Hello,

We sell parts to people who race 1/8 off-road model cars, and we want our own engine for them: a 3.5 cc air-cooled nitro engine, a single-cylinder two-stroke with glow ignition, complete with carburettor. Racers turn it over on a starter box, so it needs no starter of its own. We plan 5,000 a year, as a premium product.

The class allows at most 3.5 cc. We want 1.6 kW at 30,000 rpm, and the engine must survive bursts to 38,000 rpm when the wheels leave the ground. Keep it under 420 g, 115 mm high overall and 80 mm wide at any throttle setting.

It bolts to standard mounts with four M3 screws, 37 mm apart across the car and 21 mm along it. The mounts leave 31 mm clear between them, and their top faces are level with the shaft's axis. The shaft's nose takes the usual clutch: 7 mm collet seat, 1/4-28 UNF thread, 5 mm pilot, M3 hole in the end. The exhaust manifold comes from behind; its 16 mm socket goes over a 14 mm stub and springs hold it. The plug is an M8 x 0.75 turbo type with a 60 degree cone. Fuel hose has a 2.4 mm bore, and the tank is pressurised to about 0.3 bar. The throttle servo gives 9 mm of travel and up to 20 N, and the car has the return spring.

Fuel is methanol with up to 30% nitromethane, plus oil. Expect dust, mud and -10 to 50 °C. Owners must be able to renew the piston, the rod and a worn cylinder bore with hex keys.

We are a precision turning and milling shop. Casting and moulding tools are bought outside and must earn their keep at this volume. Our stores hold only standard alloy grades, no special racing alloys.

Regards

# The design

## What the class and the car settle

- **Torque:** 1.6 kW at 30,000 rpm is 1,600 / 3,142 = 0.51 N·m. I design for 0.6 N·m.
- **Gas load:** I allow 60 bar. On a 16.00 mm bore that is 6 MPa x 201 mm² = 1,200 N.
- **Overspeed pull:** piston, pin and small end weigh about 6 g. At 38,000 rpm they pull with 0.006 x 0.00865 x 3,979² x 1.29 = 1,060 N.
- **Stroke:** the 31 mm between the mounts limits it. A 20 mm stroke puts the big end's rim 14.4 mm from the shaft axis. With 0.2 mm clearance and a 1.65 mm wall the case is 32.5 mm wide. A 15 mm stroke fits, but its larger piston takes 1,400 N. I choose 17.3 mm: 201.5 x 17.3 = 3.49 cc with the bore's taper counted, in a case 30.2 mm wide.

## Choosing the breathing and the cylinder

| Choice | Taken | Rejected, and why |
|---|---|---|
| Intake | Through a window in the hollow shaft, carburettor in front | At the rear: the exhaust stub's underside is 21 mm above the shaft, and the carburettor stands 44 mm tall |
| Piston seal | Ringless, close fit | Ring: the 11 mm exhaust port spans 87 degrees of the bore, so a ring would spring into it without a bridge |
| Bore | Separate liner | Plated bore in the case: the angled ports can't be milled from inside 16 mm, and wear scraps the case |
| Crankpin | Overhung | Held at both ends: needs a built-up crank or a split rod |
| Throttle | 10 mm slide | Turning barrel: about 12 mm across for the same 8 mm passage, and it needs a helix to move the needle |

Exhaust opens for 160 degrees, the two transfers for 128 and the boost port for about 120. The transfers aim 25 degrees away from the exhaust, and the boost port rises at 50, so fresh charge climbs the far wall first.

## Carrying 1,200 N on an overhung pin

The pin is 4.96 mm thick. At the start of its root fillet, 2 mm from the rod's centre, bending is 1,200 x 2 / 12 = 200 MPa, or 360 MPa with a notch factor of about 1.8. Case-hardened 16MnCr5 bears some 500 MPa in reversed bending. The rear bearing carries 1,200 x 41 / 29 = 1,700 N, so it is the larger: 14 x 25.4 x 6 against 7 x 19 x 6 in front.

The shaft's journal is 13.95 mm in a 14 mm bore, with a 10 mm gas passage. A silicone ramp turns the mixture from the window into the passage.

The rod's smallest section under pull is beside the small eye's bore: 2.4 x 4.4 = 10.6 mm², or 100 MPa on average at 38,000 rpm. Local peaks are higher, and the alloy's fatigue limit is near 159 MPa when cold. Heat lowers that limit, so the shank runs into the eyes on R 3 and R 8, and the rod is a service part.

## A piston fit without racing alloy

High-silicon alloy would allow a piston that pinches in the cold bore. The stores have none, and A380 fitted that tightly would seize. The liner's bore widens by 0.06 mm towards its foot, and the piston's top lands taper by 0.03 mm. At top centre the sealing band has 0.022 mm of play cold. I estimate 0.004 mm hot. Pistons and liners are paired.

## Chamber and cooling

The button stands 0.6 mm above the crown, and a copper shim sets that gap. With a chamber of about 0.34 cc, compression is (3.49 + 0.34) / 0.34 = 11:1. Four M3 screws clamp head, button, shim and liner flange to the deck, at 300 N of gas load each. The head has nine fins up to 61 mm across. Three more at the same 5.1 mm pitch would break the 115 mm height limit.

## Metering air and fuel together

At 30,000 rpm the engine draws 500 x 3.49 cc = 1.75 l/s, an average of 45 m/s in the 7 mm throat. The slide travels 7.5 mm, which clears the 8 mm passage behind it and stays inside the servo's 9 mm. It also draws the low-speed needle out of the spray bar, so fuel rises with air. The main needle meters the whole supply. The idle screw's tip, in a groove of the slide, is stop, key and retainer. One M3 screw draws two scalloped pieces against the neck and locks the carburettor at any angle.

## Pieces, materials and processes at 5,000 a year

| Pieces | Material | Process, and what it asks |
|---|---|---|
| Crankcase, backplate, carburettor body, throttle collar | A380 | Die cast, machined, painted; draft, and stock on fitted faces |
| Crankshaft | 16MnCr5 | Turned, milled, carburised, ground; reliefs, soft thread |
| Rod; bushes | 7075-T6; phosphor bronze | Milled; turned and pressed in 0.02 mm tight |
| Piston | A380 | Turned from cast bar, milled inside |
| Wrist pin; clips | 100Cr6; spring steel | Hardened and ground; coiled |
| Liner | Brass, chromed bore | Turned, ports milled, plated, honed; round port corners |
| Button, slide | 7075-T6 | Turned, fits cut in one chucking |
| Cooling head, venturi | 6061-T6 | Turned, anodised; grooves a blade can reach |
| Main needle, spray bar, needle housing, banjo | Brass | Turned, cross-drilled; thread reliefs |
| Low-speed needle | Stainless 303 | Turned |
| Idle screw, pinch sleeve and nut | Free-cutting steel | Turned, blackened |
| Shim; banjo washers | Copper; soft aluminium | Stamped from strip |
| Bellows; exhaust gasket | NBR; silicone | Moulded; even walls that strip off a core |
| Flow ramp | Silicone | Cured in the shaft |

Bought: both bearings with C4 play, the plug, screws, liner pin and FKM O-rings of a type that bears methanol. The front bearing has non-contact seals rated for 38,000 rpm, because catalogues rate rubbing seals for less speed. The O-rings are squeezed 15 to 20%.

## Building it, and taking it apart

1. Heat the case to 180 °C and drop in both bearings; press in the liner pin.
2. Slide in the crankshaft from the rear.
3. Press the bushes into the rod, then join rod and piston with pin and clips.
4. Lower them down the empty cylinder and swing the big end onto the crankpin. Slide the liner over the piston.
5. Fit backplate, shim, button, head and plug.
6. Build the carburettor on the bench, clamp it in its socket and stretch on the exhaust gasket.

For service, eight socket screws free the head and backplate; liner, piston and rod then come out. Parting the piston from the rod takes pliers for the pin clips, so the spare is a piston and rod ready joined, with their paired liner.

## Check against the brief

| Target | Verdict |
|---|---|
| At most 3.5 cc | Met as drawn: 3.48 cc by the bore at the liner's top, and 0.785 x 16.02² x 17.3 = 3.49 cc with its taper counted. A bore only 0.03 mm wider would come to 3.501 cc that way, as would a stroke 0.07 mm longer, so the throw still needs a tolerance of ±0.02 mm |
| 1.6 kW at 30,000 rpm | To be tested |
| Bursts to 38,000 rpm | Not met, and to be tested once changed: the design is specified for 34,000 rpm, and the rod limits it. Even that speed isn't shown: the small eye bears 850 / 10.6 = 80 MPa on average, before notches, heat and the pressed bush's tension. The hot peak stress in the rod's eyes at both speeds has to be worked out, and from it their thickness. The big eye clears the case by only 0.2 mm and can't grow outward, so thicker eyes cost some weight and need a longer crankpin and the backplate set back. Each millimetre that the rod's centre moves from the web adds 1,200 x 1 / 12 = 100 MPa of bending to the pin, or 180 MPa with the notch factor. A whole millimetre would thus pass the 500 MPa that the steel bears, so the pin must be checked too |
| Under 420 g | Not shown: about 380 g is an estimate, and the pieces' masses have to be added up |
| 115 mm high, 80 mm wide | Met: 104.3 mm, and 71.3 mm with the throttle open |
| Mounts | Met: 37 x 21 mm, 30.2 mm body, seats level with the shaft axis |
| Clutch, plug, hose, manifold | Met: 6.99 mm seat, 1/4-28, 4.99 mm pilot, M3; M8 x 0.75 with 60 degree cone; 4.2 mm barb; 14 mm stub |
| Servo 9 mm, 20 N | Travel met: 7.5 mm; force to be tested |
| Fuel, dust, -10 to 50 °C | To be tested, with the tank at 0.3 bar |
| Service with hex keys | Met with the joined spare: hex keys open the engine, and piston, rod and liner are changed together. The pin clips need pliers, so a worn rod costs the owner all three |
| Premium cost level | Not costed: quotes must show whether the casting and moulding tools pay at 5,000 a year |

Weak spots that stay open:

- With no cold pinch, compression is lower at a cold start. If -10 °C defeats it, a thinner shim is needed.
- The hot piston play is small, and pairing within 0.002 mm can halve it. A running sample must prove it, and lean runs are to be avoided; if it scuffs, the piston must be turned smaller.
- The crankcase fins overhang the mounting holes, so those screws need a ball-end key.
- The front bearing's non-contact seals keep mud out less well than rubbing ones. Should mud get in on test, the nose must have a shield.
- The bearing seats loosen with heat. From 20 to 110 °C the rear one loses about 25.4 x 0.000011 x 90 = 0.025 of its 0.04 mm. The tolerances of seat and ring can take another 0.0065 + 0.009 = 0.016 mm, which leaves nothing, and the front one fares the same. Both seats must be bored tighter and the bearings' play checked again; then a hot run must show that the rings don't creep round.

The model that follows still has the unproven rod and the looser bearing seats, without the thicker eyes, the longer crankpin, the set-back backplate or the throw's tolerance, and I hold its release until these are settled.

design.py (build123d, millimetres) builds the pieces and their assembly, and ends with product, the parts list, where each made piece names the folder of its shop programs. Its other words: bodies: what moves as one, the first standing still; joins: how the copies of a body hold; joints: a tree, each at 0 in the pose drawn; holds_by: the pair that keeps a setting, or hand, or load; stops: copies that meet at the end of a range; loops: pins that close a linkage; springs: their two ends; order: each copy with the way it comes from, and how far; show: about six seconds of the product at work; stands: false if it is held, hung or bolted down; mounted: what a wall, door or bench holds; comes_out: pulls right out; part_of: the larger machine; in_place: wound, tied or threaded where it sits; yearly: how many are made in a year; spec: the ratings, loads, sizes and flows of such a product; turn: leaves its place by turning; tolerances: datums, sizes and fits that matter, by piece. Part 1 of 2:

FILE: design.py
"""Two-stroke glow engine of 3.5 cc with a slide carburettor, for 1/8 model cars."""
from functools import cache
from math import cos, radians, sin, sqrt

from build123d import *

# A contour lists (diameter, z); a third number ends an arc of that radius. A groove is (diameter, z, width).
FORWARD, BACKWARD, RIGHT, LEFT, FLIP = Rot(90, 0, 0), Rot(-90, 0, 0), Rot(0, 90, 0), Rot(0, -90, 0), Rot(180, 0, 0)
DRAFT, STOCK, RUN, SLIP, PRESS = 1, 0.5, 0.04, 0.01, 0.02

# Crank train and timing in degrees of crank
BORE, STROKE, ROD, CROWN, SQUISH, CRANKPIN, WRIST_PIN = 16, 17.3, 30, 7, 0.6, 5, 4
THROW, POSE = STROKE / 2, 15
EXHAUST_OPEN, TRANSFER_OPEN, BOOST_OPEN, WINDOW_LEAD = 160, 128, 120, 47.5
SWEEP, SWEEP_ASIDE, BOOST_RISE = 25, 2.7, 50  # loop scavenging: the transfers aim at the wall opposite the exhaust, and the boost up it


def crown_height(angle):
    """The piston's crown above the shaft, at a crank angle after top centre."""
    return THROW * cos(radians(angle)) + sqrt(ROD**2 - (THROW * sin(radians(angle))) ** 2) + CROWN


TDC, BDC, EXHAUST_TOP, TRANSFER_TOP, BOOST_TOP = (round(crown_height(180 - a / 2), 2) for a in (360, 0, EXHAUST_OPEN, TRANSFER_OPEN, BOOST_OPEN))

# Crankcase; its origin is where the axes of shaft and cylinder meet
SHAFT_Z, SIDE, REAR, NOSE, DECK = 15.7, 15.1, 16.5, 44, 46.5
FIN_PITCH, FIN_ROOT, FIN_R, FIN_TAIL, RIB_PITCH, RIBS, RIM_R, PANEL_LEAN = 3.55, 1.8, 21.5, (14.5, 19.5), 3, 11, 0.4, 13
LUG_W, LUG_L, LUG_H, LUG_HOLE, LUG_HOLES = 45, 30.5, 4.9, 3.3, (37, 21)  # 1/8 car engine mounts, M3
EYE_X, EYE_Y, EYE_Z, EYE_D = 17.2, -5.5, 31.4, 1.5  # for the manifold's spring
JOURNAL, CHAMBER, LINER_D, LINER_PIN = 14, 26.5, 20, (0, -12)
FRONT_BEARING, REAR_BEARING, BEARING_W = (7, 19), (14, 25.4), 6  # 607 and 14 x 25.4 x 6
FRONT_BORE, REAR_BORE = FRONT_BEARING[1] - 0.03, REAR_BEARING[1] - 0.04  # still tight with the nose at 90 C and the case at 110 C; the bearings' C4 play allows for it
PILOT, FRONT_NECK, REAR_NECK = 5 - SLIP, FRONT_BEARING[0] - SLIP, REAR_BEARING[0] - SLIP  # the shaft slides by hand into its bearings and those of the clutch bell
FRONT_SEAT, REAR_SEAT, FRONT_RELIEF, REAR_RELIEF, RELIEF = NOSE - BEARING_W, 15, 17, 22, 0.4
CHANNEL_D, CHANNELS = 14, [((5.5, 0), 4, TRANSFER_TOP), ((-5.5, 0), 4, TRANSFER_TOP), ((0, -5.5), 14, BOOST_TOP - 2),
                           ((0, 4.6), BDC, EXHAUST_TOP + 0.2)]  # two transfers, the boost, and a pocket behind the exhaust port
NOSE_NECK = [(18.7, 33), (20.2, 35.1, 3), (24.8, 37.3)]  # flares into the front boss, and leaves 2.4 of wall behind the bearing's seat
EXHAUST_AT, EXHAUST_END = Pos(0, 0, 29.2) * BACKWARD, 31.5
STUB = [(12.8, 22.5), (12.8, 24.7), (14, 24.8), (14, EXHAUST_END - 0.2), (11.2, EXHAUST_END)]  # 1/8 car manifold, 14 mm
HEAD_SCREWS = [(15 * cos(radians(a)), 15 * sin(radians(a))) for a in (45, 135, 225, 315)]
COVER_SCREW = 11.5
COVER_SCREWS = [(x * COVER_SCREW, z * COVER_SCREW) for x, z in ((1, 1), (-1, 1), (-1, -1), (1, -1))]
HEAD_TAP, COVER_TAP, PIN_DEPTH = (8.5, 10), (6, 7), 4  # depths of tap and drill
CARB_TILT, CARB_Y, CARB_UP = 30, -21.8, 38.7
SOCKET_AT, SOCKET_OUT, SOCKET_TOP = Pos(0, CARB_Y, 0) * Rot(CARB_TILT, 0, 0), 19.4, 25
SOCKET, SOCKET_FLOOR, INTAKE, INTAKE_AT, NECK_BORE = 15, 14.5, 9, (0, -0.8), 9.5
PINCH_D, PINCH_BACK, PINCH_UP, PINCH_END, PINCH_START = 6.5, 9.5, 20.1, 8.5, 1.7
PINCH_AT = SOCKET_AT * Pos(0, PINCH_BACK, PINCH_UP)

# Crankshaft, z forward; standard clutch nose: 7 mm collet seat, 1/4-28 UNF, 5 mm pilot, M3 end hole
TIP, THREAD_END, THREAD_RELIEF, WEB, WEB_D, PIN_END, TIP_TAP, TIP_SINK = 73.5, 59.7, (5.2, 52.4, 1.6), (2.5, 8.3), 25, -2.3, (8, 10), 3.6
SHAFT = [(4.4, TIP), (PILOT, TIP - 0.3), (PILOT, THREAD_END), (6.35, THREAD_END - 0.7), (6.35, THREAD_RELIEF[1]), (FRONT_NECK, 52), (FRONT_NECK, FRONT_SEAT),
         (10, FRONT_SEAT), (10, 37.2), (13.35, 37.2), (JOURNAL - 0.05, 36.9), (JOURNAL - 0.05, 15.5), (REAR_NECK, 15.2), (REAR_NECK, 8.8),
         (16.5, 8.8), (16.5, WEB[1]), (WEB_D, WEB[1]), (WEB_D, WEB[0])]
PASSAGE, PASSAGE_END, WINDOW, WINDOW_Z, WINDOW_FLOOR = 10, 31, (11.7, 11, 2.6), 25, 1
FLANK_R, FLANK_OUT, FLANK_ANGLE = 10, 17.4, 50
PIN_D, PIN_FILLET = CRANKPIN - RUN, 0.5

# Rod, piston, liner and button
BIG_END, SMALL_END, ROD_W, SHANK_T, SHANK = (8.8, 6.2), (7.6, 5.2), 4.4, 2.8, (5.2, 4.2)
ROOT_R, ROOT_BLEND = 3, 8  # the shank runs into each eye on these radii, on its faces and on its flanks
ROOT_L = sqrt(ROOT_R**2 - (ROOT_R - (ROD_W - SHANK_T) / 2) ** 2)
ROD_EYES, SMALL_BORE, BUSH_CHAMFER = [(0, *BIG_END), (ROD, *SMALL_END)], WRIST_PIN + 0.03, 0.3  # pressing closes each bush's bore by 0.01
OIL_HOLE, OIL_L, OIL_RING = 1, 3.5, (0.2, 0.8)  # a groove round each bush, of this depth and width, joins its holes to the rod's however it is pressed in
OIL_WAYS = [Pos(0, y + side * bore / 2) * Rot(-55 * side, 0, 0) for (y, _, bore), side in zip(ROD_EYES, (1, -1))]  # from the shank's roots on the web's side; the eyes' rings stay whole
PISTON_D, PISTON_FOOT, SKIRT_BORE, SKIRT_TOP, POCKET, POCKET_TOP, SKIRT_CUT = BORE - 0.01, -10.5, 14, -4, (13, 6), 4.5, (-2.2, -8)
BAND_TOP, CROWN_RELIEF = 3.5, 0.03  # the lands above the sealing band taper, as the crown runs hottest
PISTON = [(PISTON_D - 0.4, PISTON_FOOT), (PISTON_D, PISTON_FOOT + 0.4), (PISTON_D, BAND_TOP), (PISTON_D - CROWN_RELIEF, CROWN)]
OIL_GROOVES = [(PISTON_D - 0.4, z, 0.5) for z in (BAND_TOP + 1.5, BAND_TOP)]
CLIP_AT, CLIP_WIRE, CLIP_R, CLIP_ARC, TANG_R, TANG, PIN_HALF, PIN_BORE, PIN_FLOOR = 6.7, 0.3, 2.02, 290, 0.6, 1.6, 6.4, 2.2, -4.6
FLANGE_D, LINER_TOP, LINER_FOOT, NOTCH_W, NOTCH_FLOOR, PORT_R, SHIM, SHIM_D = 24.5, 48.5, 15, 2.1, LINER_PIN[1] + 1.2, 1.7, 0.3, (16.2, 21.6)
LINER = [(LINER_D - 0.8, LINER_FOOT), (LINER_D - 0.03, LINER_FOOT + 0.8), (LINER_D - 0.03, DECK), (FLANGE_D, DECK), (FLANGE_D, LINER_TOP)]
LINER_BORE = [(BORE + 1, LINER_FOOT), (BORE + 0.06, LINER_FOOT + 1), (BORE, LINER_TOP)]  # cold, over the honed chrome
# At top centre the band has 0.022 of play and the crown 0.045; at 200 and 250 C, in a liner at 150 C, they keep 0.004 and 0.010.
# That suits a piston of A380; one of 30% silicon would be graded to pinch when cold
CHROME, HONE = 0.03, 0.02  # what stays on the bore, and what is honed off
# A port is (bearing from the exhaust, rise, offset from the axis, width, bottom and top at the bore); the arch in the foot feeds the boost channel.
PORTS = {"exhaust port": (0, 0, 0, 11, BDC + 0.8, EXHAUST_TOP),
         "left transfer": (90 - SWEEP, 0, -SWEEP_ASIDE, 8, BDC - 0.5, TRANSFER_TOP),
         "right transfer": (SWEEP - 90, 0, SWEEP_ASIDE, 8, BDC - 0.5, TRANSFER_TOP),
         "boost port": (180, BOOST_RISE, 0, 7, BDC - 2.5, BOOST_TOP - 0.3),
         "arch": (180, 0, 0, 10, LINER_FOOT - 2, LINER_FOOT + 4)}
HEAD_SEAT, BUTTON_TOP, BOWL_TOP, PLUG_TAP = 51.3, 58.3, 49.55, 52.8
BUTTON = [(15.4, TDC + SQUISH), (BORE - 0.05, TDC + SQUISH + 0.3), (BORE - 0.05, LINER_TOP + SHIM), (36, LINER_TOP + SHIM), (36, HEAD_SEAT), (12.95, HEAD_SEAT),
          (12.95, BUTTON_TOP - 0.4), (12.15, BUTTON_TOP)]
BOWL = [(11, TDC + SQUISH), (5, BOWL_TOP, -5.5)]
PLUG_SEAT = [(7.2, BOWL_TOP + 1.9), (5, BOWL_TOP)]  # turbo plug, M8 x 0.75 with a 60 degree cone

# Cooling head
HEAD_FOOT, HEAD_PITCH, HEAD_FIN, HEAD_TOP, TOP_ROOT, BEVEL = 46.2, 5.1, 1.1, 88.6, 85.2, 0.4
HEAD_FINS = [57.2, 58, 58.7, 59.4, 60, 60.6, 60.9, 61, 61]
HEAD_ROOTS = [46.6, 46.6, 34, 34, 34, 34, 34, 39]
TOP_RIM = [(HEAD_FINS[-1], HEAD_TOP - BEVEL), (HEAD_FINS[-1] - 2 * BEVEL, HEAD_TOP)]
DISH = [(59.4, HEAD_TOP), (29, 85.2), (22, 79), (22, 57.5), (13, 57.5), (13, HEAD_SEAT)]
SKIRT_RECESS, VENTS, VENT_D, VENT_R, VENT_TOP = 42, 16, 5, 22.6, 83.2
SCREW_HOLE, SCREW_WELL, SCREW_SEAT, FLUTE_D, FLUTE_R, FLUTE_FLOOR = 3.4, 6.2, 55.3, 4.5, 11.4, 62

# Backplate, z inward from the crankcase's rear face
COVER_T, COVER_R, COVER_HOLE = 3, 3.5, 2.9
SPIGOT, COVER_GROOVE = [(25.6, REAR - 2.6), (CHAMBER - 0.05, REAR - 3.2), (CHAMBER - 0.05, 0)], (24.1, 2, 2)
GASKET = [(16.6, 22.6), (16.6, 25), (16, 25.5), (16, EXHAUST_END - 0.5), (15, EXHAUST_END, -0.5)]

# Carburettor; its origin is where the axes of slide and air passage meet, z along the passage
SLIDE_D, SLIDE_END, SLIDE_L, TRAVEL, AIR, SLIDE_FLOOR = 10, -33, 36.3, 7.5, 8, 5
BODY_LEFT, BODY_RIGHT, BODY_TOP, SHOULDER, NECK_END = -19, 21, 16.6, SOCKET_TOP - CARB_UP, SOCKET_FLOOR + 0.3 - CARB_UP
BOOT_LIP, BOOT_SEAT = 14.9, (13.4, -17.9, 2)
BARREL = [(15.5, BODY_LEFT - STOCK), (15.5, -10.5), (16.4, -8), (16.4, 0), (14.5, 0),
          (14.5, BODY_RIGHT - 0.8), (13.1, BODY_RIGHT - 0.1, -0.7), (0, BODY_RIGHT + 0.1)]
NECK_D, NECK_STEP, NECK_RING = SOCKET - 0.05, NECK_END + 0.5, (15.8, SHOULDER + 1.3, 1.1)
NECK = [(12, NECK_END), (12, NECK_STEP), (NECK_D - 0.6, NECK_STEP), (NECK_D, NECK_STEP + 0.3), (NECK_D, SHOULDER)]  # its step holds the O-ring on the socket's floor
GRILLS, GRILL_PITCH, GRILL_W, GRILL_X, GRILL_FLOOR = 4, 2.4, 1.1, (9.2, 19.6), -4.6
CUP, CUP_FLOOR, THROAT, VENTURI_TOP, VENTURI_GROOVE = 14, 6.5, 7, 19.7, (12.3, 8.5, 1.3)
KNURL_D, KNURL_TOP, KNURL_TEETH = 17.2, 19.1, 66
VENTURI = [(16.2, VENTURI_TOP), (16.2, KNURL_TOP), (KNURL_D, KNURL_TOP), (KNURL_D, BODY_TOP), (CUP - 0.05, BODY_TOP), (CUP - 0.05, 7.1), (13.15, 6.7)]
BELL = [(15.2, VENTURI_TOP), (THROAT, 8, -24), (THROAT, 6.7)]
SLIDE = [(6.35, 0), (6.95, 0.3), (6.95, 8), (9.35, 8), (SLIDE_D - 0.05, 8.3), (SLIDE_D - 0.05, SLIDE_L - 0.3), (9.35, SLIDE_L)]
SLIDE_BORE, SLIDE_TAP, SLIDE_RECESS, SLIDE_GLAND = 3.5, 17, 2.1, (4.3, 8.2)  # the narrow gland leaves 1.3 of wall under the collar's screw
STOP_TIP, STOP_D, STOP_ANGLE, STOP_RUNOUT = (-9.7, 4.5), 2.3, 22, -2  # the idle screw's tip, and the end of its hole
STOP_W, STOP_FLOOR, STOP_GROOVE = 2.4, 2.8, (STOP_TIP[0] - STOP_D / 2, 2.05)  # its groove in the slide
IDLE_AT, IDLE_BOSS, IDLE_L, IDLE_STEP, IDLE_TAP = Pos(*STOP_TIP, 0) * Rot(0, 0, STOP_ANGLE) * RIGHT, 19.5, 20, 14, 5
SPRAY_STEP, JET_FEED, FEED_AT, JET_DRILL, JET_TAP = 10.1, 1.5, (1.2, 0), 4.2, 5
JET_AT = Pos(12.7, 0, 0) * Rot(-18, 0, 0) * Rot(0, 21, 0)  # axis of the main needle
JET_SEAT, WASHER_T, WASHER_D, BANJO_H, HEX_H, HEX_AF, JET_TOP = 11, 0.46, (5.1, 7.5), 6.7, 3.6, 7, 31
BANJO_Z, HEX_Z = JET_SEAT + WASHER_T + BANJO_H / 2, JET_SEAT + 2 * WASHER_T + BANJO_H
HOUSING = [(4.3, 5.8), (5, 6.1), (5, HEX_Z), (HEX_AF, HEX_Z), (8.2, HEX_Z + 0.35), (8.2, HEX_Z + HEX_H - 0.4), (6.8, HEX_Z + HEX_H), (6.8, JET_TOP - 0.3), (6.2, JET_TOP)]
HOUSING_WAIST, HOUSING_FEED, HOUSING_SEAT, HOUSING_DEPTHS = (4.2, 12, 5), 1.2, 1.2, (12.7, 17.7, 23.5)
BANJO_D, BANJO_BORE, BANJO_BACK, BARB_END, BARB_BORE, BARB_TURN = 9.8, 5.1, -4.2, 12, 1.8, 18
BARB = [(3.1, BARB_END), (4.2, 9.2), (3.4, 8.7), (3.4, 4.6)]  # for fuel hose of 2.4 bore
FOLDS, FOLD_PITCH, FOLD_AT, FOLD_D = 3, 2.3, -24, 18.3
CRESTS = [FOLD_AT + k * FOLD_PITCH for k in range(FOLDS)]
BOOT = [(10.4, -27), (10.4, -26.3), (FOLD_D, FOLD_AT - 0.35),
        *[(d, z + dz) for z in CRESTS[:-1] for d, dz in ((FOLD_D, 0.35), (16.6, 0.95), (12.6, 0.95), (12.6, 1.35), (16.6, 1.35), (FOLD_D, 1.95))],
        (FOLD_D, CRESTS[-1] + 0.35), (17.2, -18.5), (17.2, -15.9)]
BOOT_BORE = [(6.7, -27), (6.7, -25), (11, -25), (16, FOLD_AT - 0.1), *[(d, z + dz) for z in CRESTS[:-1] for d, dz in ((16, 0.15), (11, 0.15), (11, 2.15), (16, 2.15))],
             (15.2, BOOT_SEAT[1]), (BOOT_SEAT[0] - 0.3, BOOT_SEAT[1]), (BOOT_SEAT[0] - 0.3, BOOT[-1][1])]  # deep folds that open by the slide's travel
COLLAR_D, COLLAR_W, COLLAR_BORE, COLLAR_AT, COLLAR_TURN, COLLAR_OUT, BALL_D, BALL_OUT = 11, 6.3, 7, -33.3, -54, 7.5, 3.4, 11.2
COLLAR = [(COLLAR_D - 0.8, -COLLAR_W / 2), (COLLAR_D - 0.2, 0.3 - COLLAR_W / 2), (COLLAR_D, 0), (COLLAR_D - 0.2, COLLAR_W / 2 - 0.3), (COLLAR_D - 0.8, COLLAR_W / 2)]
COLLAR_BOSS = [(5.6, 4.5), (4.7, 6), (4.6, COLLAR_OUT)]
STUD = [(0, BALL_OUT + BALL_D / 2), (BALL_D, BALL_OUT, BALL_D / 2), (2.5, BALL_OUT - 1.15, BALL_D / 2), (2.5, 8.8), (4.4, 4.5)]

# Needles, z from the slotted face; their heads run in 5 mm bores on 3.2 x 1 O-rings, the low-speed needle's neck in the slide's gland on a 2.5 x 1
NEEDLE_BORE, NEEDLE_GROOVE, SLOT_W, SLOT_DEPTH = 5, (3.3, 2.2, 1.3), 0.7, 1.2
NEEDLE_HEAD = [(4.5, 4.4), (4.9, 4.2), (4.9, 0)]
LOW_NEEDLE = [(1, 40), (1.7, 39), (2, 33), (3.2, 32), (3.2, 14.6), (4, 14.2), (4, 6.9), (4.2, 6.6), (4.2, 1), (4.9, 1), (4.9, 0)]
LOW_GROOVE, LOW_RELIEF = (2.6, 4.6, 1.3), (3.2, 6.9, 1.3)
MAIN_NEEDLE, MAIN_RELIEF = [(0.9, 19.4), (1.3, 15.4), (1.8, 15.1), (1.8, 10.9), (3, 10.3), (3, 4.4), *NEEDLE_HEAD], (2.3, 4.4, 1.3)
IDLE_SCREW = [(0, IDLE_L + STOP_D / 2), (STOP_D, IDLE_L, STOP_D / 2), (STOP_D, 13.9), (3, 13.5), (3, 4.4), *NEEDLE_HEAD]
SPRAY_BAR = [(2.6, 20), (3, 19.8), (3, 16.1), (4, 15.6), (4, 10.3), (4.5, 10.3), (4.9, 10.1), (4.9, 0)]
SPRAY_GROOVES, SPRAY_BORE, SPRAY_FEED = [NEEDLE_GROOVE, (3.6, 4.6, 3), (3.3, 8.3, 1.3), (3.3, 10.3, 1.3)], (2, 4.8), (1.2, 6.1)


def turned(contour, at=Location()):
    """The solid of revolution inside a contour."""
    points = [(0, contour[0][1]), *contour, (0, contour[-1][1])]
    with BuildPart() as body:
        with BuildSketch(Plane.XZ):
            with BuildLine():
                for (d0, z0, *_), (d1, z1, *radius) in zip(points, points[1:] + points[:1]):
                    if radius:
                        RadiusArc((d0 / 2, z0), (d1 / 2, z1), radius[0])
                    elif (d0, z0) != (d1, z1):
                        Line((d0 / 2, z0), (d1 / 2, z1))
            make_face()
        revolve(axis=Axis.Z)
    return at * body.part


def rod(d, z0, z1, at=Location()):
    return turned([(d, z0), (d, z1)], at)


def ring(bore, outside, z, width):
    return rod(outside, z, z + width) - rod(bore, z, z + width)


def groove(d, z, width):
    return ring(d, 40, z, width)


def drilled(d, z0, z1, at=Location(), thread=None):
    """A hole from z0 to z1 with the drill's point beyond; thread is (diameter, z of its end)."""
    tapped = [(thread[0], z0), thread, (d, thread[1])] if thread else [(d, z0)]
    return turned([*tapped, (d, z1), (0, z1 + (0.3 if z1 > z0 else -0.3) * d)], at)


def countersink(d, z, at=Location()):
    return turned([(d, z), (0, z - d / 2)], at)


def mirrored(points):
    """A closed outline from the points of its right half."""
    return Face(Wire.make_polygon([*points, *[(-x, y) for x, y in points[::-1] if x]]))


def slab(half, y0, y1, z0, z1, corners=None, radius=0):
    """A block across the crankcase's parting plane, drafted to both sides, its outer corners rounded along an axis."""
    with BuildPart() as block:
        with Locations((half / 2, (y0 + y1) / 2, (z0 + z1) / 2)):
            Box(half, y1 - y0, z1 - z0)
        draft(block.faces().filter_by(Axis.X, reverse=True), Plane.YZ, DRAFT)
        if corners:
            fillet(block.edges().filter_by(corners).group_by(Axis.X)[-1], radius)
        mirror(about=Plane.YZ)
    return block.part


def rounded_rim(plate, axis):
    """A fin, rib or lug with the edges of both its faces rounded."""
    with BuildPart() as half:
        add(plate.split(Plane.YZ))
        faces = half.faces().filter_by(lambda face: abs(face.normal_at().dot(axis.direction)) > 0.99)
        fillet(faces.edges().filter_by(lambda edge: edge.center().X > 0.1), RIM_R)
        mirror(about=Plane.YZ)
    return half.part


def fin(level, outline):
    z = (level + 0.5) * FIN_PITCH
    return rounded_rim(slab(FIN_R + 1, -30, 25, z - FIN_ROOT / 2, z + FIN_ROOT / 2) & Solid.extrude(Pos(0, 0, z - 2) * outline.face(), (0, 0, 4)), Axis.Z)

@cache
def crankcase_blank():
    """The outside of the die casting, with stock on the faces that are machined; the roots of fins and ribs lack their small radii"""
    with BuildSketch() as full_fin:
        Circle(FIN_R)
        add(mirrored([(0, 0), (19.3, 9.4), FIN_TAIL, (0, FIN_TAIL[1] + 0.4)]))
        add(mirrored([(0, -25), (25, -25), (25, FIN_TAIL[1] - 0.3), (0, FIN_TAIL[1] + 0.4)]), mode=Mode.INTERSECT)
    short_fins = []
    for radius in (16.5, FIN_R):
        with BuildSketch() as short_fin:
            Circle(radius)
            add(mirrored([(0, 0), (SIDE, 0), (SIDE, 17.5), (0, 17.9)]))
            add(mirrored([(0, -25), (SIDE, -25), (SIDE, 17.5), (0, 17.9)]), mode=Mode.INTERSECT)
        short_fins.append(short_fin.sketch)
    with BuildSketch() as front_fin:
        add(mirrored([(0, -27), (8.6, -26.5), (9.8, -21), (SIDE, -16), (SIDE, 0)]))
        fillet(front_fin.vertices().filter_by(lambda v: -22 < v.Y < -1), 5)
    rib = rounded_rim(slab(SIDE, -0.8, 0.8, -SHAFT_Z, SHAFT_Z, Axis.Y, 5), Axis.Y).split(Plane.XY, Keep.BOTTOM)
    nose = turned([(28.2, 17), (20, 37.6)], FORWARD)
    with BuildPart() as case:
        add(rounded_rim(slab(LUG_W / 2, -LUG_L / 2 - 0.4, LUG_L / 2 + 0.4, -STOCK - 0.4, LUG_H, Axis.Z, 1.5), Axis.Z))
        with BuildSketch(), GridLocations(LUG_W, 1, 2, 1):
            RectangleRounded(4.4, 3, 0.8)
        extrude(amount=6, both=True, mode=Mode.SUBTRACT)
        add([turned([(29.8, -REAR), (29.8, 15.3), (25.8, 17.3, -2), (21.4, 17.5), *NOSE_NECK, (24.4, NOSE + 0.3), (0, NOSE + 0.8)], FORWARD),  # crank chamber and nose
             turned([(29, 2), (29, 43.6), (37, 44), (37, DECK + 0.3), (0, DECK + 0.9)]),  # cylinder and deck
             turned([(16, 0), (16, 22.4), *STUB], EXHAUST_AT),
             turned([(0, SOCKET_FLOOR - 2), (SOCKET_OUT, SOCKET_FLOOR - 1.5), (SOCKET_OUT, SOCKET_TOP + 0.4), (0, SOCKET_TOP + 0.8)], SOCKET_AT),
             SOCKET_AT * (rod(SOCKET_OUT, 4, SOCKET_FLOOR) & slab(11, -11, 5.5, 3, 16)),  # its foot is flat behind
             turned([(9, -PINCH_END), (9.5, 0), (9, PINCH_END)], PINCH_AT * RIGHT)])
        add([slab(SIDE, -9.6, 18, 1, 33.6, Axis.Z, 1) & Pos(0, 14, LUG_H) * Rot(PANEL_LEAN, 0, 0) * slab(SIDE, -40, 0, -10, 40, Axis.Z, 1),  # panels over the transfer channels
             slab(13.6, -13.9, 13.9, 33.4, 44.6, Axis.Z, 3),  # head screw bosses
             slab(SIDE, REAR - 2.2, REAR + STOCK + 0.3, -SIDE - 0.3, SIDE + 0.3, Axis.Y, COVER_R),  # rear flange and its screw bosses
             *[slab(14.2, 7.5, REAR, z - 3, z + 3, Axis.Y, 2.5) for z in (-COVER_SCREW, COVER_SCREW)],
             slab(EYE_X + 2.2, EYE_Y - 1.3, EYE_Y + 1.3, EYE_Z - 2.4, EYE_Z + 2.3, Axis.Y, 1.5)])
        with GridLocations(1, RIB_PITCH, 1, RIBS):
            add(rib)
        add([slab(SIDE, -38, -16, z - 0.8, z + 0.8) & nose for z in (FIN_PITCH * (level + 0.5) for level in range(-3, 2))])
        outlines = [front_fin.sketch] * 3 + [full_fin.sketch] * 2 + short_fins + [full_fin.sketch] * 3
        add([fin(level, outline) for level, outline in enumerate(outlines, 2)])
    return case.part


def exhaust_core():
    return turned([(10, 0), STUB[-1]], EXHAUST_AT)


def make_crankcase():
    shaft_line = [(CHAMBER + 1, -REAR), (CHAMBER, 0.5 - REAR), (CHAMBER, REAR_SEAT - BEARING_W), (REAR_BORE, REAR_SEAT - BEARING_W), (REAR_BORE, REAR_SEAT),
                  (REAR_RELIEF, REAR_SEAT), (REAR_RELIEF, REAR_SEAT + RELIEF), (JOURNAL, REAR_SEAT + RELIEF), (JOURNAL, FRONT_SEAT - RELIEF), (FRONT_RELIEF, FRONT_SEAT - RELIEF),
                  (FRONT_RELIEF, FRONT_SEAT), (FRONT_BORE, FRONT_SEAT), (FRONT_BORE, NOSE - 0.3), (FRONT_BORE + 0.6, NOSE),
                  (23.2, NOSE), (26, NOSE - 1.4), (26, NOSE + 1)]
    with BuildPart() as case:
        add(crankcase_blank())
        with Locations((SIDE + 5, 0, -1), (-SIDE - 5, 0, -1)):  # the lugs' seats
            Box(10, LUG_L + 2, 2, mode=Mode.SUBTRACT)
        with Locations((0, REAR + 1, 0)):
            Box(34, 2, 34, mode=Mode.SUBTRACT)
        add([turned(shaft_line, FORWARD), exhaust_core(),
             turned([(LINER_D, 6), (LINER_D, DECK - 0.3), (LINER_D + 0.6, DECK), (40, DECK), (40, DECK + 1)]),
             rod(INTAKE, 3, SOCKET_FLOOR, SOCKET_AT * Pos(*INTAKE_AT)),
             turned([(SOCKET, SOCKET_FLOOR), (SOCKET, SOCKET_TOP - 0.4), (SOCKET + 0.8, SOCKET_TOP), (20, SOCKET_TOP), (20, SOCKET_TOP + 1)], SOCKET_AT)],
            mode=Mode.SUBTRACT)
        add([rod(CHANNEL_D, z0, z1, Pos(*at)) for at, z0, z1 in CHANNELS], mode=Mode.SUBTRACT)
        add([*[drilled(2.5, DECK, DECK - HEAD_TAP[1], Pos(x, y), (3, DECK - HEAD_TAP[0])) for x, y in HEAD_SCREWS],
             *[drilled(2.05, 0, COVER_TAP[1], Pos(x, REAR, z) * FORWARD, (2.5, COVER_TAP[0])) for x, z in COVER_SCREWS],
             *[rod(LUG_HOLE, -1, 6, at) for at in GridLocations(*LUG_HOLES, 2, 2)],
             *[rod(EYE_D, -2, 2, Pos(x, EYE_Y, EYE_Z) * FORWARD) for x in (EYE_X, -EYE_X)],
             drilled(2, DECK, DECK - PIN_DEPTH, Pos(*LINER_PIN)), rod(PINCH_D, -10, 10, PINCH_AT * RIGHT)], mode=Mode.SUBTRACT)
    return case.part


def make_cooling_head():
    """Nine fins with bevelled rims; the top one is dished, and the lowest hangs on the pillars between the vent holes."""
    contour = []
    for k, (d, root) in enumerate(zip(HEAD_FINS, HEAD_ROOTS)):
        z = HEAD_FOOT + k * HEAD_PITCH
        contour += [(d, z), (d, z + HEAD_FIN - BEVEL), (d - 2 * BEVEL, z + HEAD_FIN), (root, z + HEAD_FIN), (root, z + HEAD_PITCH)]
    with BuildPart() as head:
        add(turned([*contour[:-1], (HEAD_ROOTS[-1], TOP_ROOT), (HEAD_FINS[-1], HEAD_TOP - HEAD_FIN), *TOP_RIM]))
        add(turned([*DISH, (SKIRT_RECESS, HEAD_SEAT), (SKIRT_RECESS, HEAD_FOOT)]), mode=Mode.SUBTRACT)
        with PolarLocations(VENT_R, VENTS):
            add(drilled(VENT_D, HEAD_FOOT, VENT_TOP), mode=Mode.SUBTRACT)
        with Locations(*HEAD_SCREWS), Locations((0, 0, HEAD_TOP)):
            CounterBoreHole(SCREW_HOLE / 2, SCREW_WELL / 2, HEAD_TOP - SCREW_SEAT, HEAD_TOP - HEAD_SEAT)
        with PolarLocations(FLUTE_R, 2, 90):
            add(rod(FLUTE_D, FLUTE_FLOOR, HEAD_TOP), mode=Mode.SUBTRACT)
    return head.part


def make_crankshaft():
    with BuildPart() as shaft:
        add(turned(SHAFT))
        add(turned([(PIN_D - 0.6, PIN_END), (PIN_D, PIN_END + 0.3), (PIN_D, WEB[0] - PIN_FILLET), (PIN_D + 2 * PIN_FILLET, WEB[0], PIN_FILLET)], Pos(0, THROW)))
        with BuildSketch(Plane.XY.offset(WEB[0])), PolarLocations(FLANK_OUT, 2, 90 - FLANK_ANGLE, 4 * FLANK_ANGLE):
            Circle(FLANK_R)
        extrude(amount=WEB[1] - WEB[0], mode=Mode.SUBTRACT)
        with BuildSketch(Plane(Rot(0, 0, WINDOW_LEAD) * Pos(0, WINDOW_FLOOR, WINDOW_Z) * BACKWARD)):
            RectangleRounded(*WINDOW)
        extrude(amount=JOURNAL, mode=Mode.SUBTRACT)
        add([groove(*THREAD_RELIEF), drilled(PASSAGE, WEB[0], PASSAGE_END), drilled(2.5, TIP, TIP - TIP_TAP[1], thread=(3, TIP - TIP_TAP[0])),
             countersink(TIP_SINK, TIP)], mode=Mode.SUBTRACT)
    return shaft.part


def make_flow_ramp():
    """Silicone that turns the mixture from the window into the passage"""
    with BuildPart() as ramp:
        add(drilled(PASSAGE - 0.05, PASSAGE_END - 11, PASSAGE_END))
        with BuildSketch(Plane.YZ):
            Polygon((6, PASSAGE_END - 0.5), (2.5, PASSAGE_END - 1), (-4.2, PASSAGE_END - 11), (6, PASSAGE_END - 11), align=None)
        extrude(amount=6, both=True, mode=Mode.SUBTRACT)
    return ramp.part


def rod_outline():
    with BuildSketch() as outline:
        add(mirrored([(SHANK[0] / 2, 0), (SHANK[1] / 2, ROD)]))
        for y, outside, _ in ROD_EYES:
            with Locations((0, y)):
                Circle(outside / 2)
        fillet(outline.vertices().filter_by(lambda v: 1 < v.Y < ROD - 1), ROOT_BLEND)
    return outline.sketch


def make_connecting_rod():
    with BuildPart() as conrod:
        extrude(rod_outline(), SHANK_T / 2, both=True)
        for y, d, _ in ROD_EYES:  # the eyes are thicker than the shank
            add(turned([(d, ROD_W / 2), (d + 2 * ROOT_L, SHANK_T / 2, -ROOT_R), (d + 2 * ROOT_L, -SHANK_T / 2), (d, -ROD_W / 2, -ROOT_R)], Pos(0, y)))
        extrude(rod_outline(), ROD_W, both=True, mode=Mode.INTERSECT)
        add([rod(bore, -3, 3, Pos(0, y)) for y, _, bore in ROD_EYES], mode=Mode.SUBTRACT)
        add([rod(OIL_HOLE, -1, OIL_L, at) for at in OIL_WAYS], mode=Mode.SUBTRACT)
    return conrod.part


def bush_contour(d):
    return [(d + PRESS - 0.2, ROD_W / 2), (d + PRESS, ROD_W / 2 - 0.3), (d + PRESS, -ROD_W / 2)]


def bush_groove(d):
    return d - 2 * OIL_RING[0], -OIL_RING[1] / 2, OIL_RING[1]


def rod_bush(d, bore):
    """The chamfer in its bore clears the crankpin's fillet, and leads the pin in."""
    with BuildPart() as bush:
        add(turned(bush_contour(d)))
        Hole(bore / 2)
        add([groove(*bush_groove(d)), rod(OIL_HOLE, -5, 5, RIGHT), countersink(bore + 2 * BUSH_CHAMFER, ROD_W / 2)], mode=Mode.SUBTRACT)
    return bush.part


def make_big_end_bush():
    return rod_bush(BIG_END[1], CRANKPIN)


def make_small_end_bush():
    return rod_bush(SMALL_END[1], SMALL_BORE)


def make_piston():
    """Ringless, its origin on the wrist pin"""
    with BuildPart() as piston:
        add(turned(PISTON))
        add([rod(SKIRT_BORE, PISTON_FOOT, SKIRT_TOP), *[groove(*g) for g in OIL_GROOVES]], mode=Mode.SUBTRACT)
        with BuildSketch(Plane.XY.offset(SKIRT_TOP)):
            SlotOverall(*POCKET)
        extrude(amount=POCKET_TOP - SKIRT_TOP, mode=Mode.SUBTRACT)
        with Locations((0, *SKIRT_CUT)):  # clears the counterweight
            Box(20, 10, 5, align=(Align.CENTER, Align.MAX, Align.MAX), mode=Mode.SUBTRACT)
        add(rod(WRIST_PIN, -9, 9, FORWARD), mode=Mode.SUBTRACT)
        add([rod(2 * CLIP_R + CLIP_WIRE, z - 0.25, z + 0.25, FORWARD) for z in (CLIP_AT, -CLIP_AT)], mode=Mode.SUBTRACT)
    return piston.part


def make_wrist_pin():
    """Shut at one end, so that no gas passes from boost port to exhaust."""
    with BuildPart() as pin:
        Cylinder((WRIST_PIN - SLIP) / 2, 2 * PIN_HALF)
        chamfer(pin.edges().filter_by(GeomType.CIRCLE), 0.15)
        add(drilled(PIN_BORE, PIN_HALF, PIN_FLOOR), mode=Mode.SUBTRACT)
    return pin.part


def make_pin_clip():
    """Pliers fit it and draw it by its inward tang"""
    with BuildPart() as clip:
        with BuildLine():
            hoop = CenterArc((0, 0), CLIP_R, 0, CLIP_ARC)
            knee = JernArc(hoop @ 1, hoop % 1, TANG_R, 90)
            PolarLine(knee @ 1, TANG, direction=knee % 1)
        with BuildSketch(Plane.XZ), Locations((CLIP_R, 0)):
            Circle(CLIP_WIRE / 2)
        sweep()
    return clip.part


def port(bearing, rise, aside, width, z0, z1):
    """Its place on the bore, with z outward along it, and its section."""
    return Rot(0, 0, bearing) * Pos(aside, BORE / 2, (z0 + z1) / 2) * Rot(-rise, 0, 0) * BACKWARD, width, (z1 - z0) * cos(radians(rise))


def make_liner():
    with BuildPart() as liner:
        add(turned(LINER))
        add(turned(LINER_BORE), mode=Mode.SUBTRACT)
        for at, width, height in (port(*sizes) for sizes in PORTS.values()):
            with BuildSketch(Plane(at)):
                RectangleRounded(width, height, PORT_R)
            extrude(amount=6, both=True, mode=Mode.SUBTRACT)
        with Locations((0, NOTCH_FLOOR, DECK)):
            Box(NOTCH_W, 3, 3, align=(Align.CENTER, Align.MAX, Align.MIN), mode=Mode.SUBTRACT)
    return liner.part


def make_head_shim():
    with BuildPart() as shim:
        add(rod(SHIM_D[1], 0, SHIM))
        Hole(SHIM_D[0] / 2)
    return shim.part


def make_head_button():
    with BuildPart() as button:
        add(turned(BUTTON))
        add([turned(BOWL), turned([(8, BUTTON_TOP), (8, PLUG_TAP), (PLUG_SEAT[0][0], PLUG_TAP), *PLUG_SEAT])], mode=Mode.SUBTRACT)
        with Locations(*HEAD_SCREWS), Locations((0, 0, HEAD_SEAT)):
            Hole(SCREW_HOLE / 2, 3)
    return button.part


@cache
def backplate_blank():
    """The die casting, with stock on spigot and seat."""
    with BuildPart() as plate:
        with BuildSketch(Plane.XY.offset(-COVER_T)):
            RectangleRounded(2 * SIDE - 0.2, 2 * SIDE - 0.2, COVER_R)
        extrude(amount=COVER_T + STOCK)
        draft(plate.faces().filter_by(Axis.Z, reverse=True).filter_by(GeomType.PLANE), Plane.XY.offset(-COVER_T), -2)
        add(turned([(CHAMBER + 1.5, 0), (CHAMBER + 0.7, SPIGOT[0][1] + STOCK)]))
        with BuildSketch(Plane.YZ):  # clears the piston's skirt
            Polygon((10.4, 7.3), (10.1, 15), (16, 15), (16, 7.3), align=None)
        extrude(amount=15, both=True, mode=Mode.SUBTRACT)
        add(turned([(20.6, -COVER_T), (19.8, 4), (16.6, 6), (16, 10.5), (14, 11.5, -1.1)]), mode=Mode.SUBTRACT)
    return plate.part


def make_backplate():
    with BuildPart() as plate:
        add(backplate_blank())
        add([rod(50, 0, 16) - turned(SPIGOT), groove(*COVER_GROOVE)], mode=Mode.SUBTRACT)
        with Locations(*COVER_SCREWS):
            Hole(COVER_HOLE / 2)
    return plate.part


def make_exhaust_gasket():
    with BuildPart() as gasket:
        add(turned(GASKET))
        add(turned([(d - 0.4, z) for d, z in (*STUB[:3], (STUB[2][0], EXHAUST_END))]), mode=Mode.SUBTRACT)
    return gasket.part


@cache
def carburettor_blank():
    """The outside of the die casting, parted on z = 0."""
    with BuildPart() as body:
        for height, angle in ((7, DRAFT), (-9.6, 4)):  # the block with the flat front
            with BuildSketch():
                RectangleRounded(14.2, 18.8, 0.9)
            extrude(amount=height, taper=angle)
        add([turned(BARREL, RIGHT), turned([(7.4, 4), (7.4, IDLE_BOSS), (0, IDLE_BOSS + 0.2)], IDLE_AT),
             turned([(SOCKET + 0.7, NECK_END - STOCK), (SOCKET + 1.1, SHOULDER - STOCK), (17.1, SHOULDER - STOCK), (17.7, 0), (17.4, 7.8), (16.4, 8.3, -0.5), (16.1, BODY_TOP + STOCK)])])
        with BuildSketch(), Locations((16.6, 1.4)):  # foot of the needle housing
            Circle(6)
        with BuildSketch(Plane(JET_AT * Pos(0, 0, JET_SEAT + STOCK))):
            Circle(4.1)
        loft()
        with BuildSketch(Plane.XZ.offset(-GRILL_FLOOR)), Locations((sum(GRILL_X) / 2, 0)), GridLocations(1, GRILL_PITCH, 1, GRILLS):
            RectangleRounded(GRILL_X[1] - GRILL_X[0], GRILL_W, 0.4)
        extrude(amount=3, taper=-2, mode=Mode.SUBTRACT)
    return body.part

def make_carburettor_body():
    with BuildPart() as body:
        add(carburettor_blank())
        add([rod(20, NECK_END - 1, SHOULDER) - turned(NECK), groove(*NECK_RING)], mode=Mode.SUBTRACT)
        add([RIGHT * ring(BOOT_SEAT[0], 17, *BOOT_SEAT[1:]), RIGHT * ring(BOOT_LIP, 17, BODY_LEFT - 1, 2.5)], mode=Mode.SUBTRACT)
        add(turned([(NECK_BORE, NECK_END - STOCK), (AIR + 0.2, -9), (AIR, -8.9), (AIR, CUP_FLOOR), (CUP, CUP_FLOOR), (CUP, BODY_TOP - 0.3), (CUP + 0.6, BODY_TOP), (18, BODY_TOP), (18, BODY_TOP + 1)]), mode=Mode.SUBTRACT)
        add([turned([(16, BODY_LEFT - 1), (16, BODY_LEFT), (SLIDE_D, BODY_LEFT), (SLIDE_D, SLIDE_FLOOR), (4, SLIDE_FLOOR), (4, SPRAY_STEP - 0.3),
                     (NEEDLE_BORE, SPRAY_STEP), (NEEDLE_BORE, BODY_RIGHT - 0.3), (NEEDLE_BORE + 0.6, BODY_RIGHT), (9.5, BODY_RIGHT), (9.5, BODY_RIGHT + 3)], RIGHT),
             turned([(2.5, STOP_RUNOUT), (2.5, IDLE_TAP), (3, IDLE_TAP), (3, IDLE_STEP - 0.6), (NEEDLE_BORE, IDLE_STEP), (NEEDLE_BORE, IDLE_BOSS + 1)], IDLE_AT),
             rod(JET_FEED, 1, JET_SEAT, JET_AT * Pos(*FEED_AT)),
             turned([(4.5, JET_DRILL), (4.5, JET_TAP), (5, JET_TAP), (5, JET_SEAT), (9.5, JET_SEAT), (9.5, JET_SEAT + 2)], JET_AT)], mode=Mode.SUBTRACT)
    return body.part


def make_venturi():
    with BuildPart() as venturi:
        add(turned(VENTURI))
        add([turned(BELL), groove(*VENTURI_GROOVE)], mode=Mode.SUBTRACT)
        with BuildSketch(Plane.XY.offset(BODY_TOP)), PolarLocations(KNURL_D / 2, KNURL_TEETH):  # straight knurl
            RegularPolygon(0.25, 4)
        extrude(amount=KNURL_TOP - BODY_TOP, mode=Mode.SUBTRACT)
    return venturi.part


def make_slide():
    with BuildPart() as slide:
        add(turned(SLIDE))
        add([drilled(NEEDLE_BORE, 0, SLIDE_RECESS), drilled(SLIDE_GLAND[0], 0, SLIDE_GLAND[1]), drilled(SLIDE_BORE, 0, SLIDE_L, thread=(4, SLIDE_TAP))], mode=Mode.SUBTRACT)
        with BuildSketch(Plane(Pos(0, STOP_FLOOR, sum(STOP_GROOVE) / 2 - SLIDE_END) * BACKWARD)):
            SlotOverall(STOP_GROOVE[1] - STOP_GROOVE[0], STOP_W, rotation=90)
        extrude(amount=3, mode=Mode.SUBTRACT)
    return slide.part


def needle(contour, grooves):
    with BuildPart() as screw:
        add(turned(contour))
        add([groove(*g) for g in grooves], mode=Mode.SUBTRACT)
        Box(6, SLOT_W, 2 * SLOT_DEPTH, mode=Mode.SUBTRACT)
    return screw.part


def make_low_speed_needle():
    return needle(LOW_NEEDLE, [LOW_GROOVE, LOW_RELIEF])


def make_main_needle():
    return needle(MAIN_NEEDLE, [NEEDLE_GROOVE, MAIN_RELIEF])


def make_idle_screw():
    return needle(IDLE_SCREW, [NEEDLE_GROOVE, MAIN_RELIEF])


def make_spray_bar():
    with BuildPart() as bar:
        add(needle(SPRAY_BAR, SPRAY_GROOVES))
        add([drilled(SPRAY_BORE[0], SPRAY_BAR[0][1], SPRAY_BORE[1]), rod(SPRAY_FEED[0], -3, 3, Pos(0, 0, SPRAY_FEED[1]) * FORWARD)], mode=Mode.SUBTRACT)
    return bar.part


def make_needle_housing():
    seat, tap, recess = HOUSING_DEPTHS
    with BuildPart() as housing:
        with BuildSketch():
            RegularPolygon(HEX_AF / 2, 6, major_radius=False)
        extrude(amount=JET_TOP)
        add(turned(HOUSING), mode=Mode.INTERSECT)
        add([groove(*HOUSING_WAIST), rod(HOUSING_SEAT, 0, JET_TOP), drilled(2.5, JET_TOP, seat, thread=(3, tap)), drilled(NEEDLE_BORE, JET_TOP, recess),
             rod(HOUSING_FEED, -3, 3, Pos(0, 0, BANJO_Z) * FORWARD)], mode=Mode.SUBTRACT)
    return housing.part


def make_fuel_banjo():
    """The barb lies along z, the eye along y."""
    with BuildPart() as banjo:
        Sphere(BANJO_D / 2)
        add(turned([*BARB, (BARB[-1][0], 0)]))
        with Locations((0, 0, BANJO_BACK)):  # the flat behind
            Box(20, BANJO_H, 20, align=(Align.CENTER, Align.CENTER, Align.MIN), mode=Mode.INTERSECT)
        add([rod(BANJO_BORE, -5, 5, FORWARD), rod(BARB_BORE, 0, BARB_END)], mode=Mode.SUBTRACT)
    return banjo.part


def make_banjo_washer():
    with BuildPart() as washer:
        add(rod(WASHER_D[1], 0, WASHER_T))
        Hole(WASHER_D[0] / 2)
    return washer.part


def make_bellows():
    with BuildPart() as bellows:
        add(turned(BOOT))
        add(turned(BOOT_BORE), mode=Mode.SUBTRACT)
    return bellows.part


def collar_blank():
    """The die casting, parted on z = 0: ring, linkage ball and the set screw's boss."""
    with BuildPart() as collar:
        add([turned(COLLAR), turned(COLLAR_BOSS, FORWARD), turned(STUD, BACKWARD)])
    return collar.part


def make_throttle_collar():
    with BuildPart() as collar:
        add(collar_blank())
        Hole(COLLAR_BORE / 2)
        add(rod(3, 0, COLLAR_OUT, FORWARD), mode=Mode.SUBTRACT)
    return collar.part


def pinch_piece(bore):
    """z runs outward from the middle of the neck, which the scallop grips"""
    with BuildPart() as sleeve:
        add(rod(PINCH_D - 0.1, PINCH_START, PINCH_END))
        chamfer(sleeve.edges().filter_by(GeomType.CIRCLE).sort_by(Axis.Z)[-1], 0.3)
        Hole(bore / 2)
        add(rod(NECK_D, -5, 5, Pos(0, -PINCH_BACK) * RIGHT), mode=Mode.SUBTRACT)
    return sleeve.part


def make_pinch_sleeve():
    return pinch_piece(3.2)


def make_pinch_nut():
    return pinch_piece(3)


# Bought parts
def o_ring(bore, cord):
    return Torus((bore + cord) / 2, cord / 2)


def socket_screw(d, length, key, head=None):
    with BuildPart() as screw:
        add(turned([(0.77 * d, -length), (d, 0.12 * d - length), (d, 0), *([(head, 0), (head, 0.9 * d), (0.9 * head, d)] if head else [])]))
        with BuildSketch(Plane.XY.offset(d if head else 0)):
            RegularPolygon(key / 2, 6, major_radius=False)
        extrude(amount=-0.55 * d, mode=Mode.SUBTRACT)
    return screw.part


def glow_plug():
    """Its outside only"""
    with BuildPart() as plug:
        add(turned([PLUG_SEAT[1], (7, BOWL_TOP + 1.9 / 1.1), (7, PLUG_TAP + 1.2), (8, PLUG_TAP + 1.2), (8, BUTTON_TOP), (7, BUTTON_TOP), (7, 62.5), (4, 62.5), (4, 63.2), (1.8, 63.2), (1.8, 66.5)]))
        with BuildSketch(Plane.XY.offset(BUTTON_TOP + 0.7)):
            RegularPolygon(4, 6, major_radius=False)
        extrude(amount=3)
        add(rod(2.8, BOWL_TOP, BOWL_TOP + 2), mode=Mode.SUBTRACT)
    return plug.part


# Places in the product
ENGINE = Pos(0, 0, SHAFT_Z)
CRANK, COVER, PINCH, CARB = ENGINE * FORWARD * Rot(0, 0, POSE), ENGINE * Pos(0, REAR) * FORWARD, ENGINE * PINCH_AT, ENGINE * SOCKET_AT * Pos(0, 0, CARB_UP)
BIG_END_AT, PIN_AT = (CRANK * Pos(0, THROW)).position, Vector(0, 0, SHAFT_Z + crown_height(POSE) - CROWN)
CONROD = Pos(BIG_END_AT) * FORWARD * Rot(0, 0, -Vector(0, 0, 1).get_angle(PIN_AT - BIG_END_AT))
JET, COLLAR_PLACE = CARB * JET_AT, CARB * Pos(COLLAR_AT + COLLAR_W / 2) * Rot(COLLAR_TURN, 0, 0) * RIGHT
BANJO = JET * Pos(0, 0, BANJO_Z) * Rot(0, 0, BARB_TURN) * FORWARD
LOW, MAIN = CARB * Pos(SLIDE_END) * RIGHT * Rot(0, 0, 10), JET * Pos(0, 0, JET_TOP - 0.8) * FLIP
IDLE, SPRAY = CARB * IDLE_AT * Pos(0, 0, IDLE_L) * FLIP, CARB * Pos(BODY_RIGHT) * LEFT


def seated(place, seat):
    return place * Pos(0, 0, seat[1] + seat[2] / 2)


if __name__ == "__main__":
    small_o_ring, large_o_ring, clip, washer = o_ring(3.2, 1), o_ring(12, 1), make_pin_clip(), make_banjo_washer()
    long_screw, short_screw = socket_screw(3, 16, 2.5, 5.5), socket_screw(2.5, 8, 2, 4.5)
    front, rear = ENGINE * FORWARD * Pos(0, 0, FRONT_SEAT), ENGINE * FORWARD * Pos(0, 0, REAR_SEAT - BEARING_W)
    assembly = Compound(children=[
        ENGINE * make_crankcase(),  # Crankcase-1
        front * ring(17, FRONT_BEARING[1], 0, BEARING_W),  # Front bearing outer ring-1
        front * (ring(10.1, 17, 0.3, BEARING_W - 0.6) - rod(11.1, 0.9, BEARING_W - 0.9)),  # Front bearing seal-1
        front * (ring(FRONT_BEARING[0], 10, 0, BEARING_W) + ring(FRONT_BEARING[0], 11, 1, BEARING_W - 2)),  # Front bearing inner ring-1
        rear * ring(17.6, REAR_BEARING[1], 0, BEARING_W),  # Rear bearing outer ring-1
        rear * ring(REAR_BEARING[0], 17.5, 0, BEARING_W),  # Rear bearing inner ring-1
        CRANK * make_crankshaft(),  # Crankshaft-1
        CRANK * Rot(0, 0, WINDOW_LEAD) * make_flow_ramp(),  # Flow ramp-1
        CONROD * make_connecting_rod(),  # Connecting rod-1
        CONROD * make_big_end_bush(),  # Big end bush-1
        CONROD * Pos(0, ROD) * make_small_end_bush(),  # Small end bush-1
        Pos(PIN_AT) * make_piston(),  # Piston-1
        Pos(PIN_AT) * FORWARD * make_wrist_pin(),  # Wrist pin-1
        *[Pos(PIN_AT) * Pos(0, y) * FORWARD * clip for y in (-CLIP_AT, CLIP_AT)],  # Pin clip
        ENGINE * make_liner(),  # Liner-1
        ENGINE * Pos(*LINER_PIN, DECK - 3.3) * rod(2, 0, 5),  # Liner pin-1
        ENGINE * Pos(0, 0, LINER_TOP) * make_head_shim(),  # Head shim-1
        ENGINE * make_head_button(),  # Head button-1
        ENGINE * glow_plug(),  # Glow plug-1
        ENGINE * make_cooling_head(),  # Cooling head-1
        *[ENGINE * Pos(x, y, SCREW_SEAT) * long_screw for x, y in HEAD_SCREWS],  # Head screw
        COVER * make_backplate(),  # Backplate-1
        seated(COVER, COVER_GROOVE) * o_ring(23.5, 1.5),  # Backplate O-ring-1
        *[COVER * Pos(x, z, -COVER_T) * FLIP * short_screw for x, z in COVER_SCREWS],  # Backplate screw with thread lock
        ENGINE * EXHAUST_AT * make_exhaust_gasket(),  # Exhaust gasket-1
        CARB * make_carburettor_body(),  # Carburettor body-1
        CARB * Pos(0, 0, NECK_STEP - 0.4) * large_o_ring,  # Neck O-ring-1
        PINCH * RIGHT * make_pinch_sleeve(),  # Pinch sleeve-1
        PINCH * LEFT * make_pinch_nut(),  # Pinch nut-1
        PINCH * RIGHT * Pos(0, 0, PINCH_END) * long_screw,  # Pinch screw-1
        CARB * make_venturi(),  # Venturi-1
        seated(CARB, VENTURI_GROOVE) * large_o_ring,  # Venturi O-ring-1
        CARB * Pos(SLIDE_END) * RIGHT * make_slide(),  # Slide-1
        LOW * make_low_speed_needle(),  # Low-speed needle-1
        MAIN * make_main_needle(),  # Main needle-1
        IDLE * make_idle_screw(),  # Idle screw-1
        SPRAY * make_spray_bar(),  # Spray bar-1
        seated(LOW, LOW_GROOVE) * o_ring(2.5, 1),  # Low-speed O-ring-1
        seated(SPRAY, SPRAY_GROOVES[2]) * small_o_ring,  # Needle O-ring-1
        *[seated(place, NEEDLE_GROOVE) * small_o_ring for place in (MAIN, IDLE, SPRAY)],  # Needle O-ring
        JET * make_needle_housing(),  # Needle housing-1
        BANJO * make_fuel_banjo(),  # Fuel banjo-1
        *[JET * Pos(0, 0, z) * washer for z in (JET_SEAT, HEX_Z - WASHER_T)],  # Banjo washer
        CARB * RIGHT * make_bellows(),  # Bellows-1
        COLLAR_PLACE * make_throttle_collar(),  # Throttle collar-1
        COLLAR_PLACE * FORWARD * Pos(0, 0, SLIDE[1][0] / 2 + 4) * socket_screw(3, 4, 1.5),  # Collar screw with thread lock-1
    ])


def point(place, z=0):
    return list((place * Pos(0, 0, z)).position)


def way(place, length=1):
    return list(Plane(place).z_dir * length)


def thread(male, d, pitch, z0, z1, at=Location()):
    return {"male": male, "d": d, "pitch": pitch, "from": point(at, z0), "to": point(at, z1)}


def made(name, material, finish, *threads, **more):
    return {name: {"folder": name.lower().replace(" ", "_").replace("-", "_"), "material": material, "finish": finish, **({"threads": list(threads)} if threads else {}), **more}}


def put(copies, direction, travel=30, **more):
    return {"put": copies.split(", "), "from": direction, "travel": travel, **more}


def sealed(name, piece, *rings):
    """A piece with its O-rings stretched on, as a group."""
    return {"group": name, "steps": [{"put": [piece]}, *[{"put": [r], "in_place": "opened"} for r in rings]]}


UP, DOWN, FRONT, BACK, TO_LEFT, TO_RIGHT = [0, 0, 1], [0, 0, -1], [0, -1, 0], [0, 1, 0], [-1, 0, 0], [1, 0, 0]
CAST, ALLOY, DURAL, BRASS = "aluminium A380", "aluminium 6061-T6", "aluminium 7075-T6", "brass C360"
CASE_STEEL, FREE_STEEL, BLACK, BLUE = "case-hardening steel 16MnCr5", "free-cutting steel 11SMnPb30", "#232225 paint", "#1a35b0 anodised aluminium"
FRONT_UNIT = {"bought": "ball bearing 607 C4 7x19x6, non-contact seals, rated 38,000 rpm", "material": "bearing steel 100Cr6", "finish": "steel"}
REAR_UNIT = {"bought": "ceramic ball bearing 14x25.4x6 C4, open", "material": "bearing steel 100Cr6", "finish": "steel"}
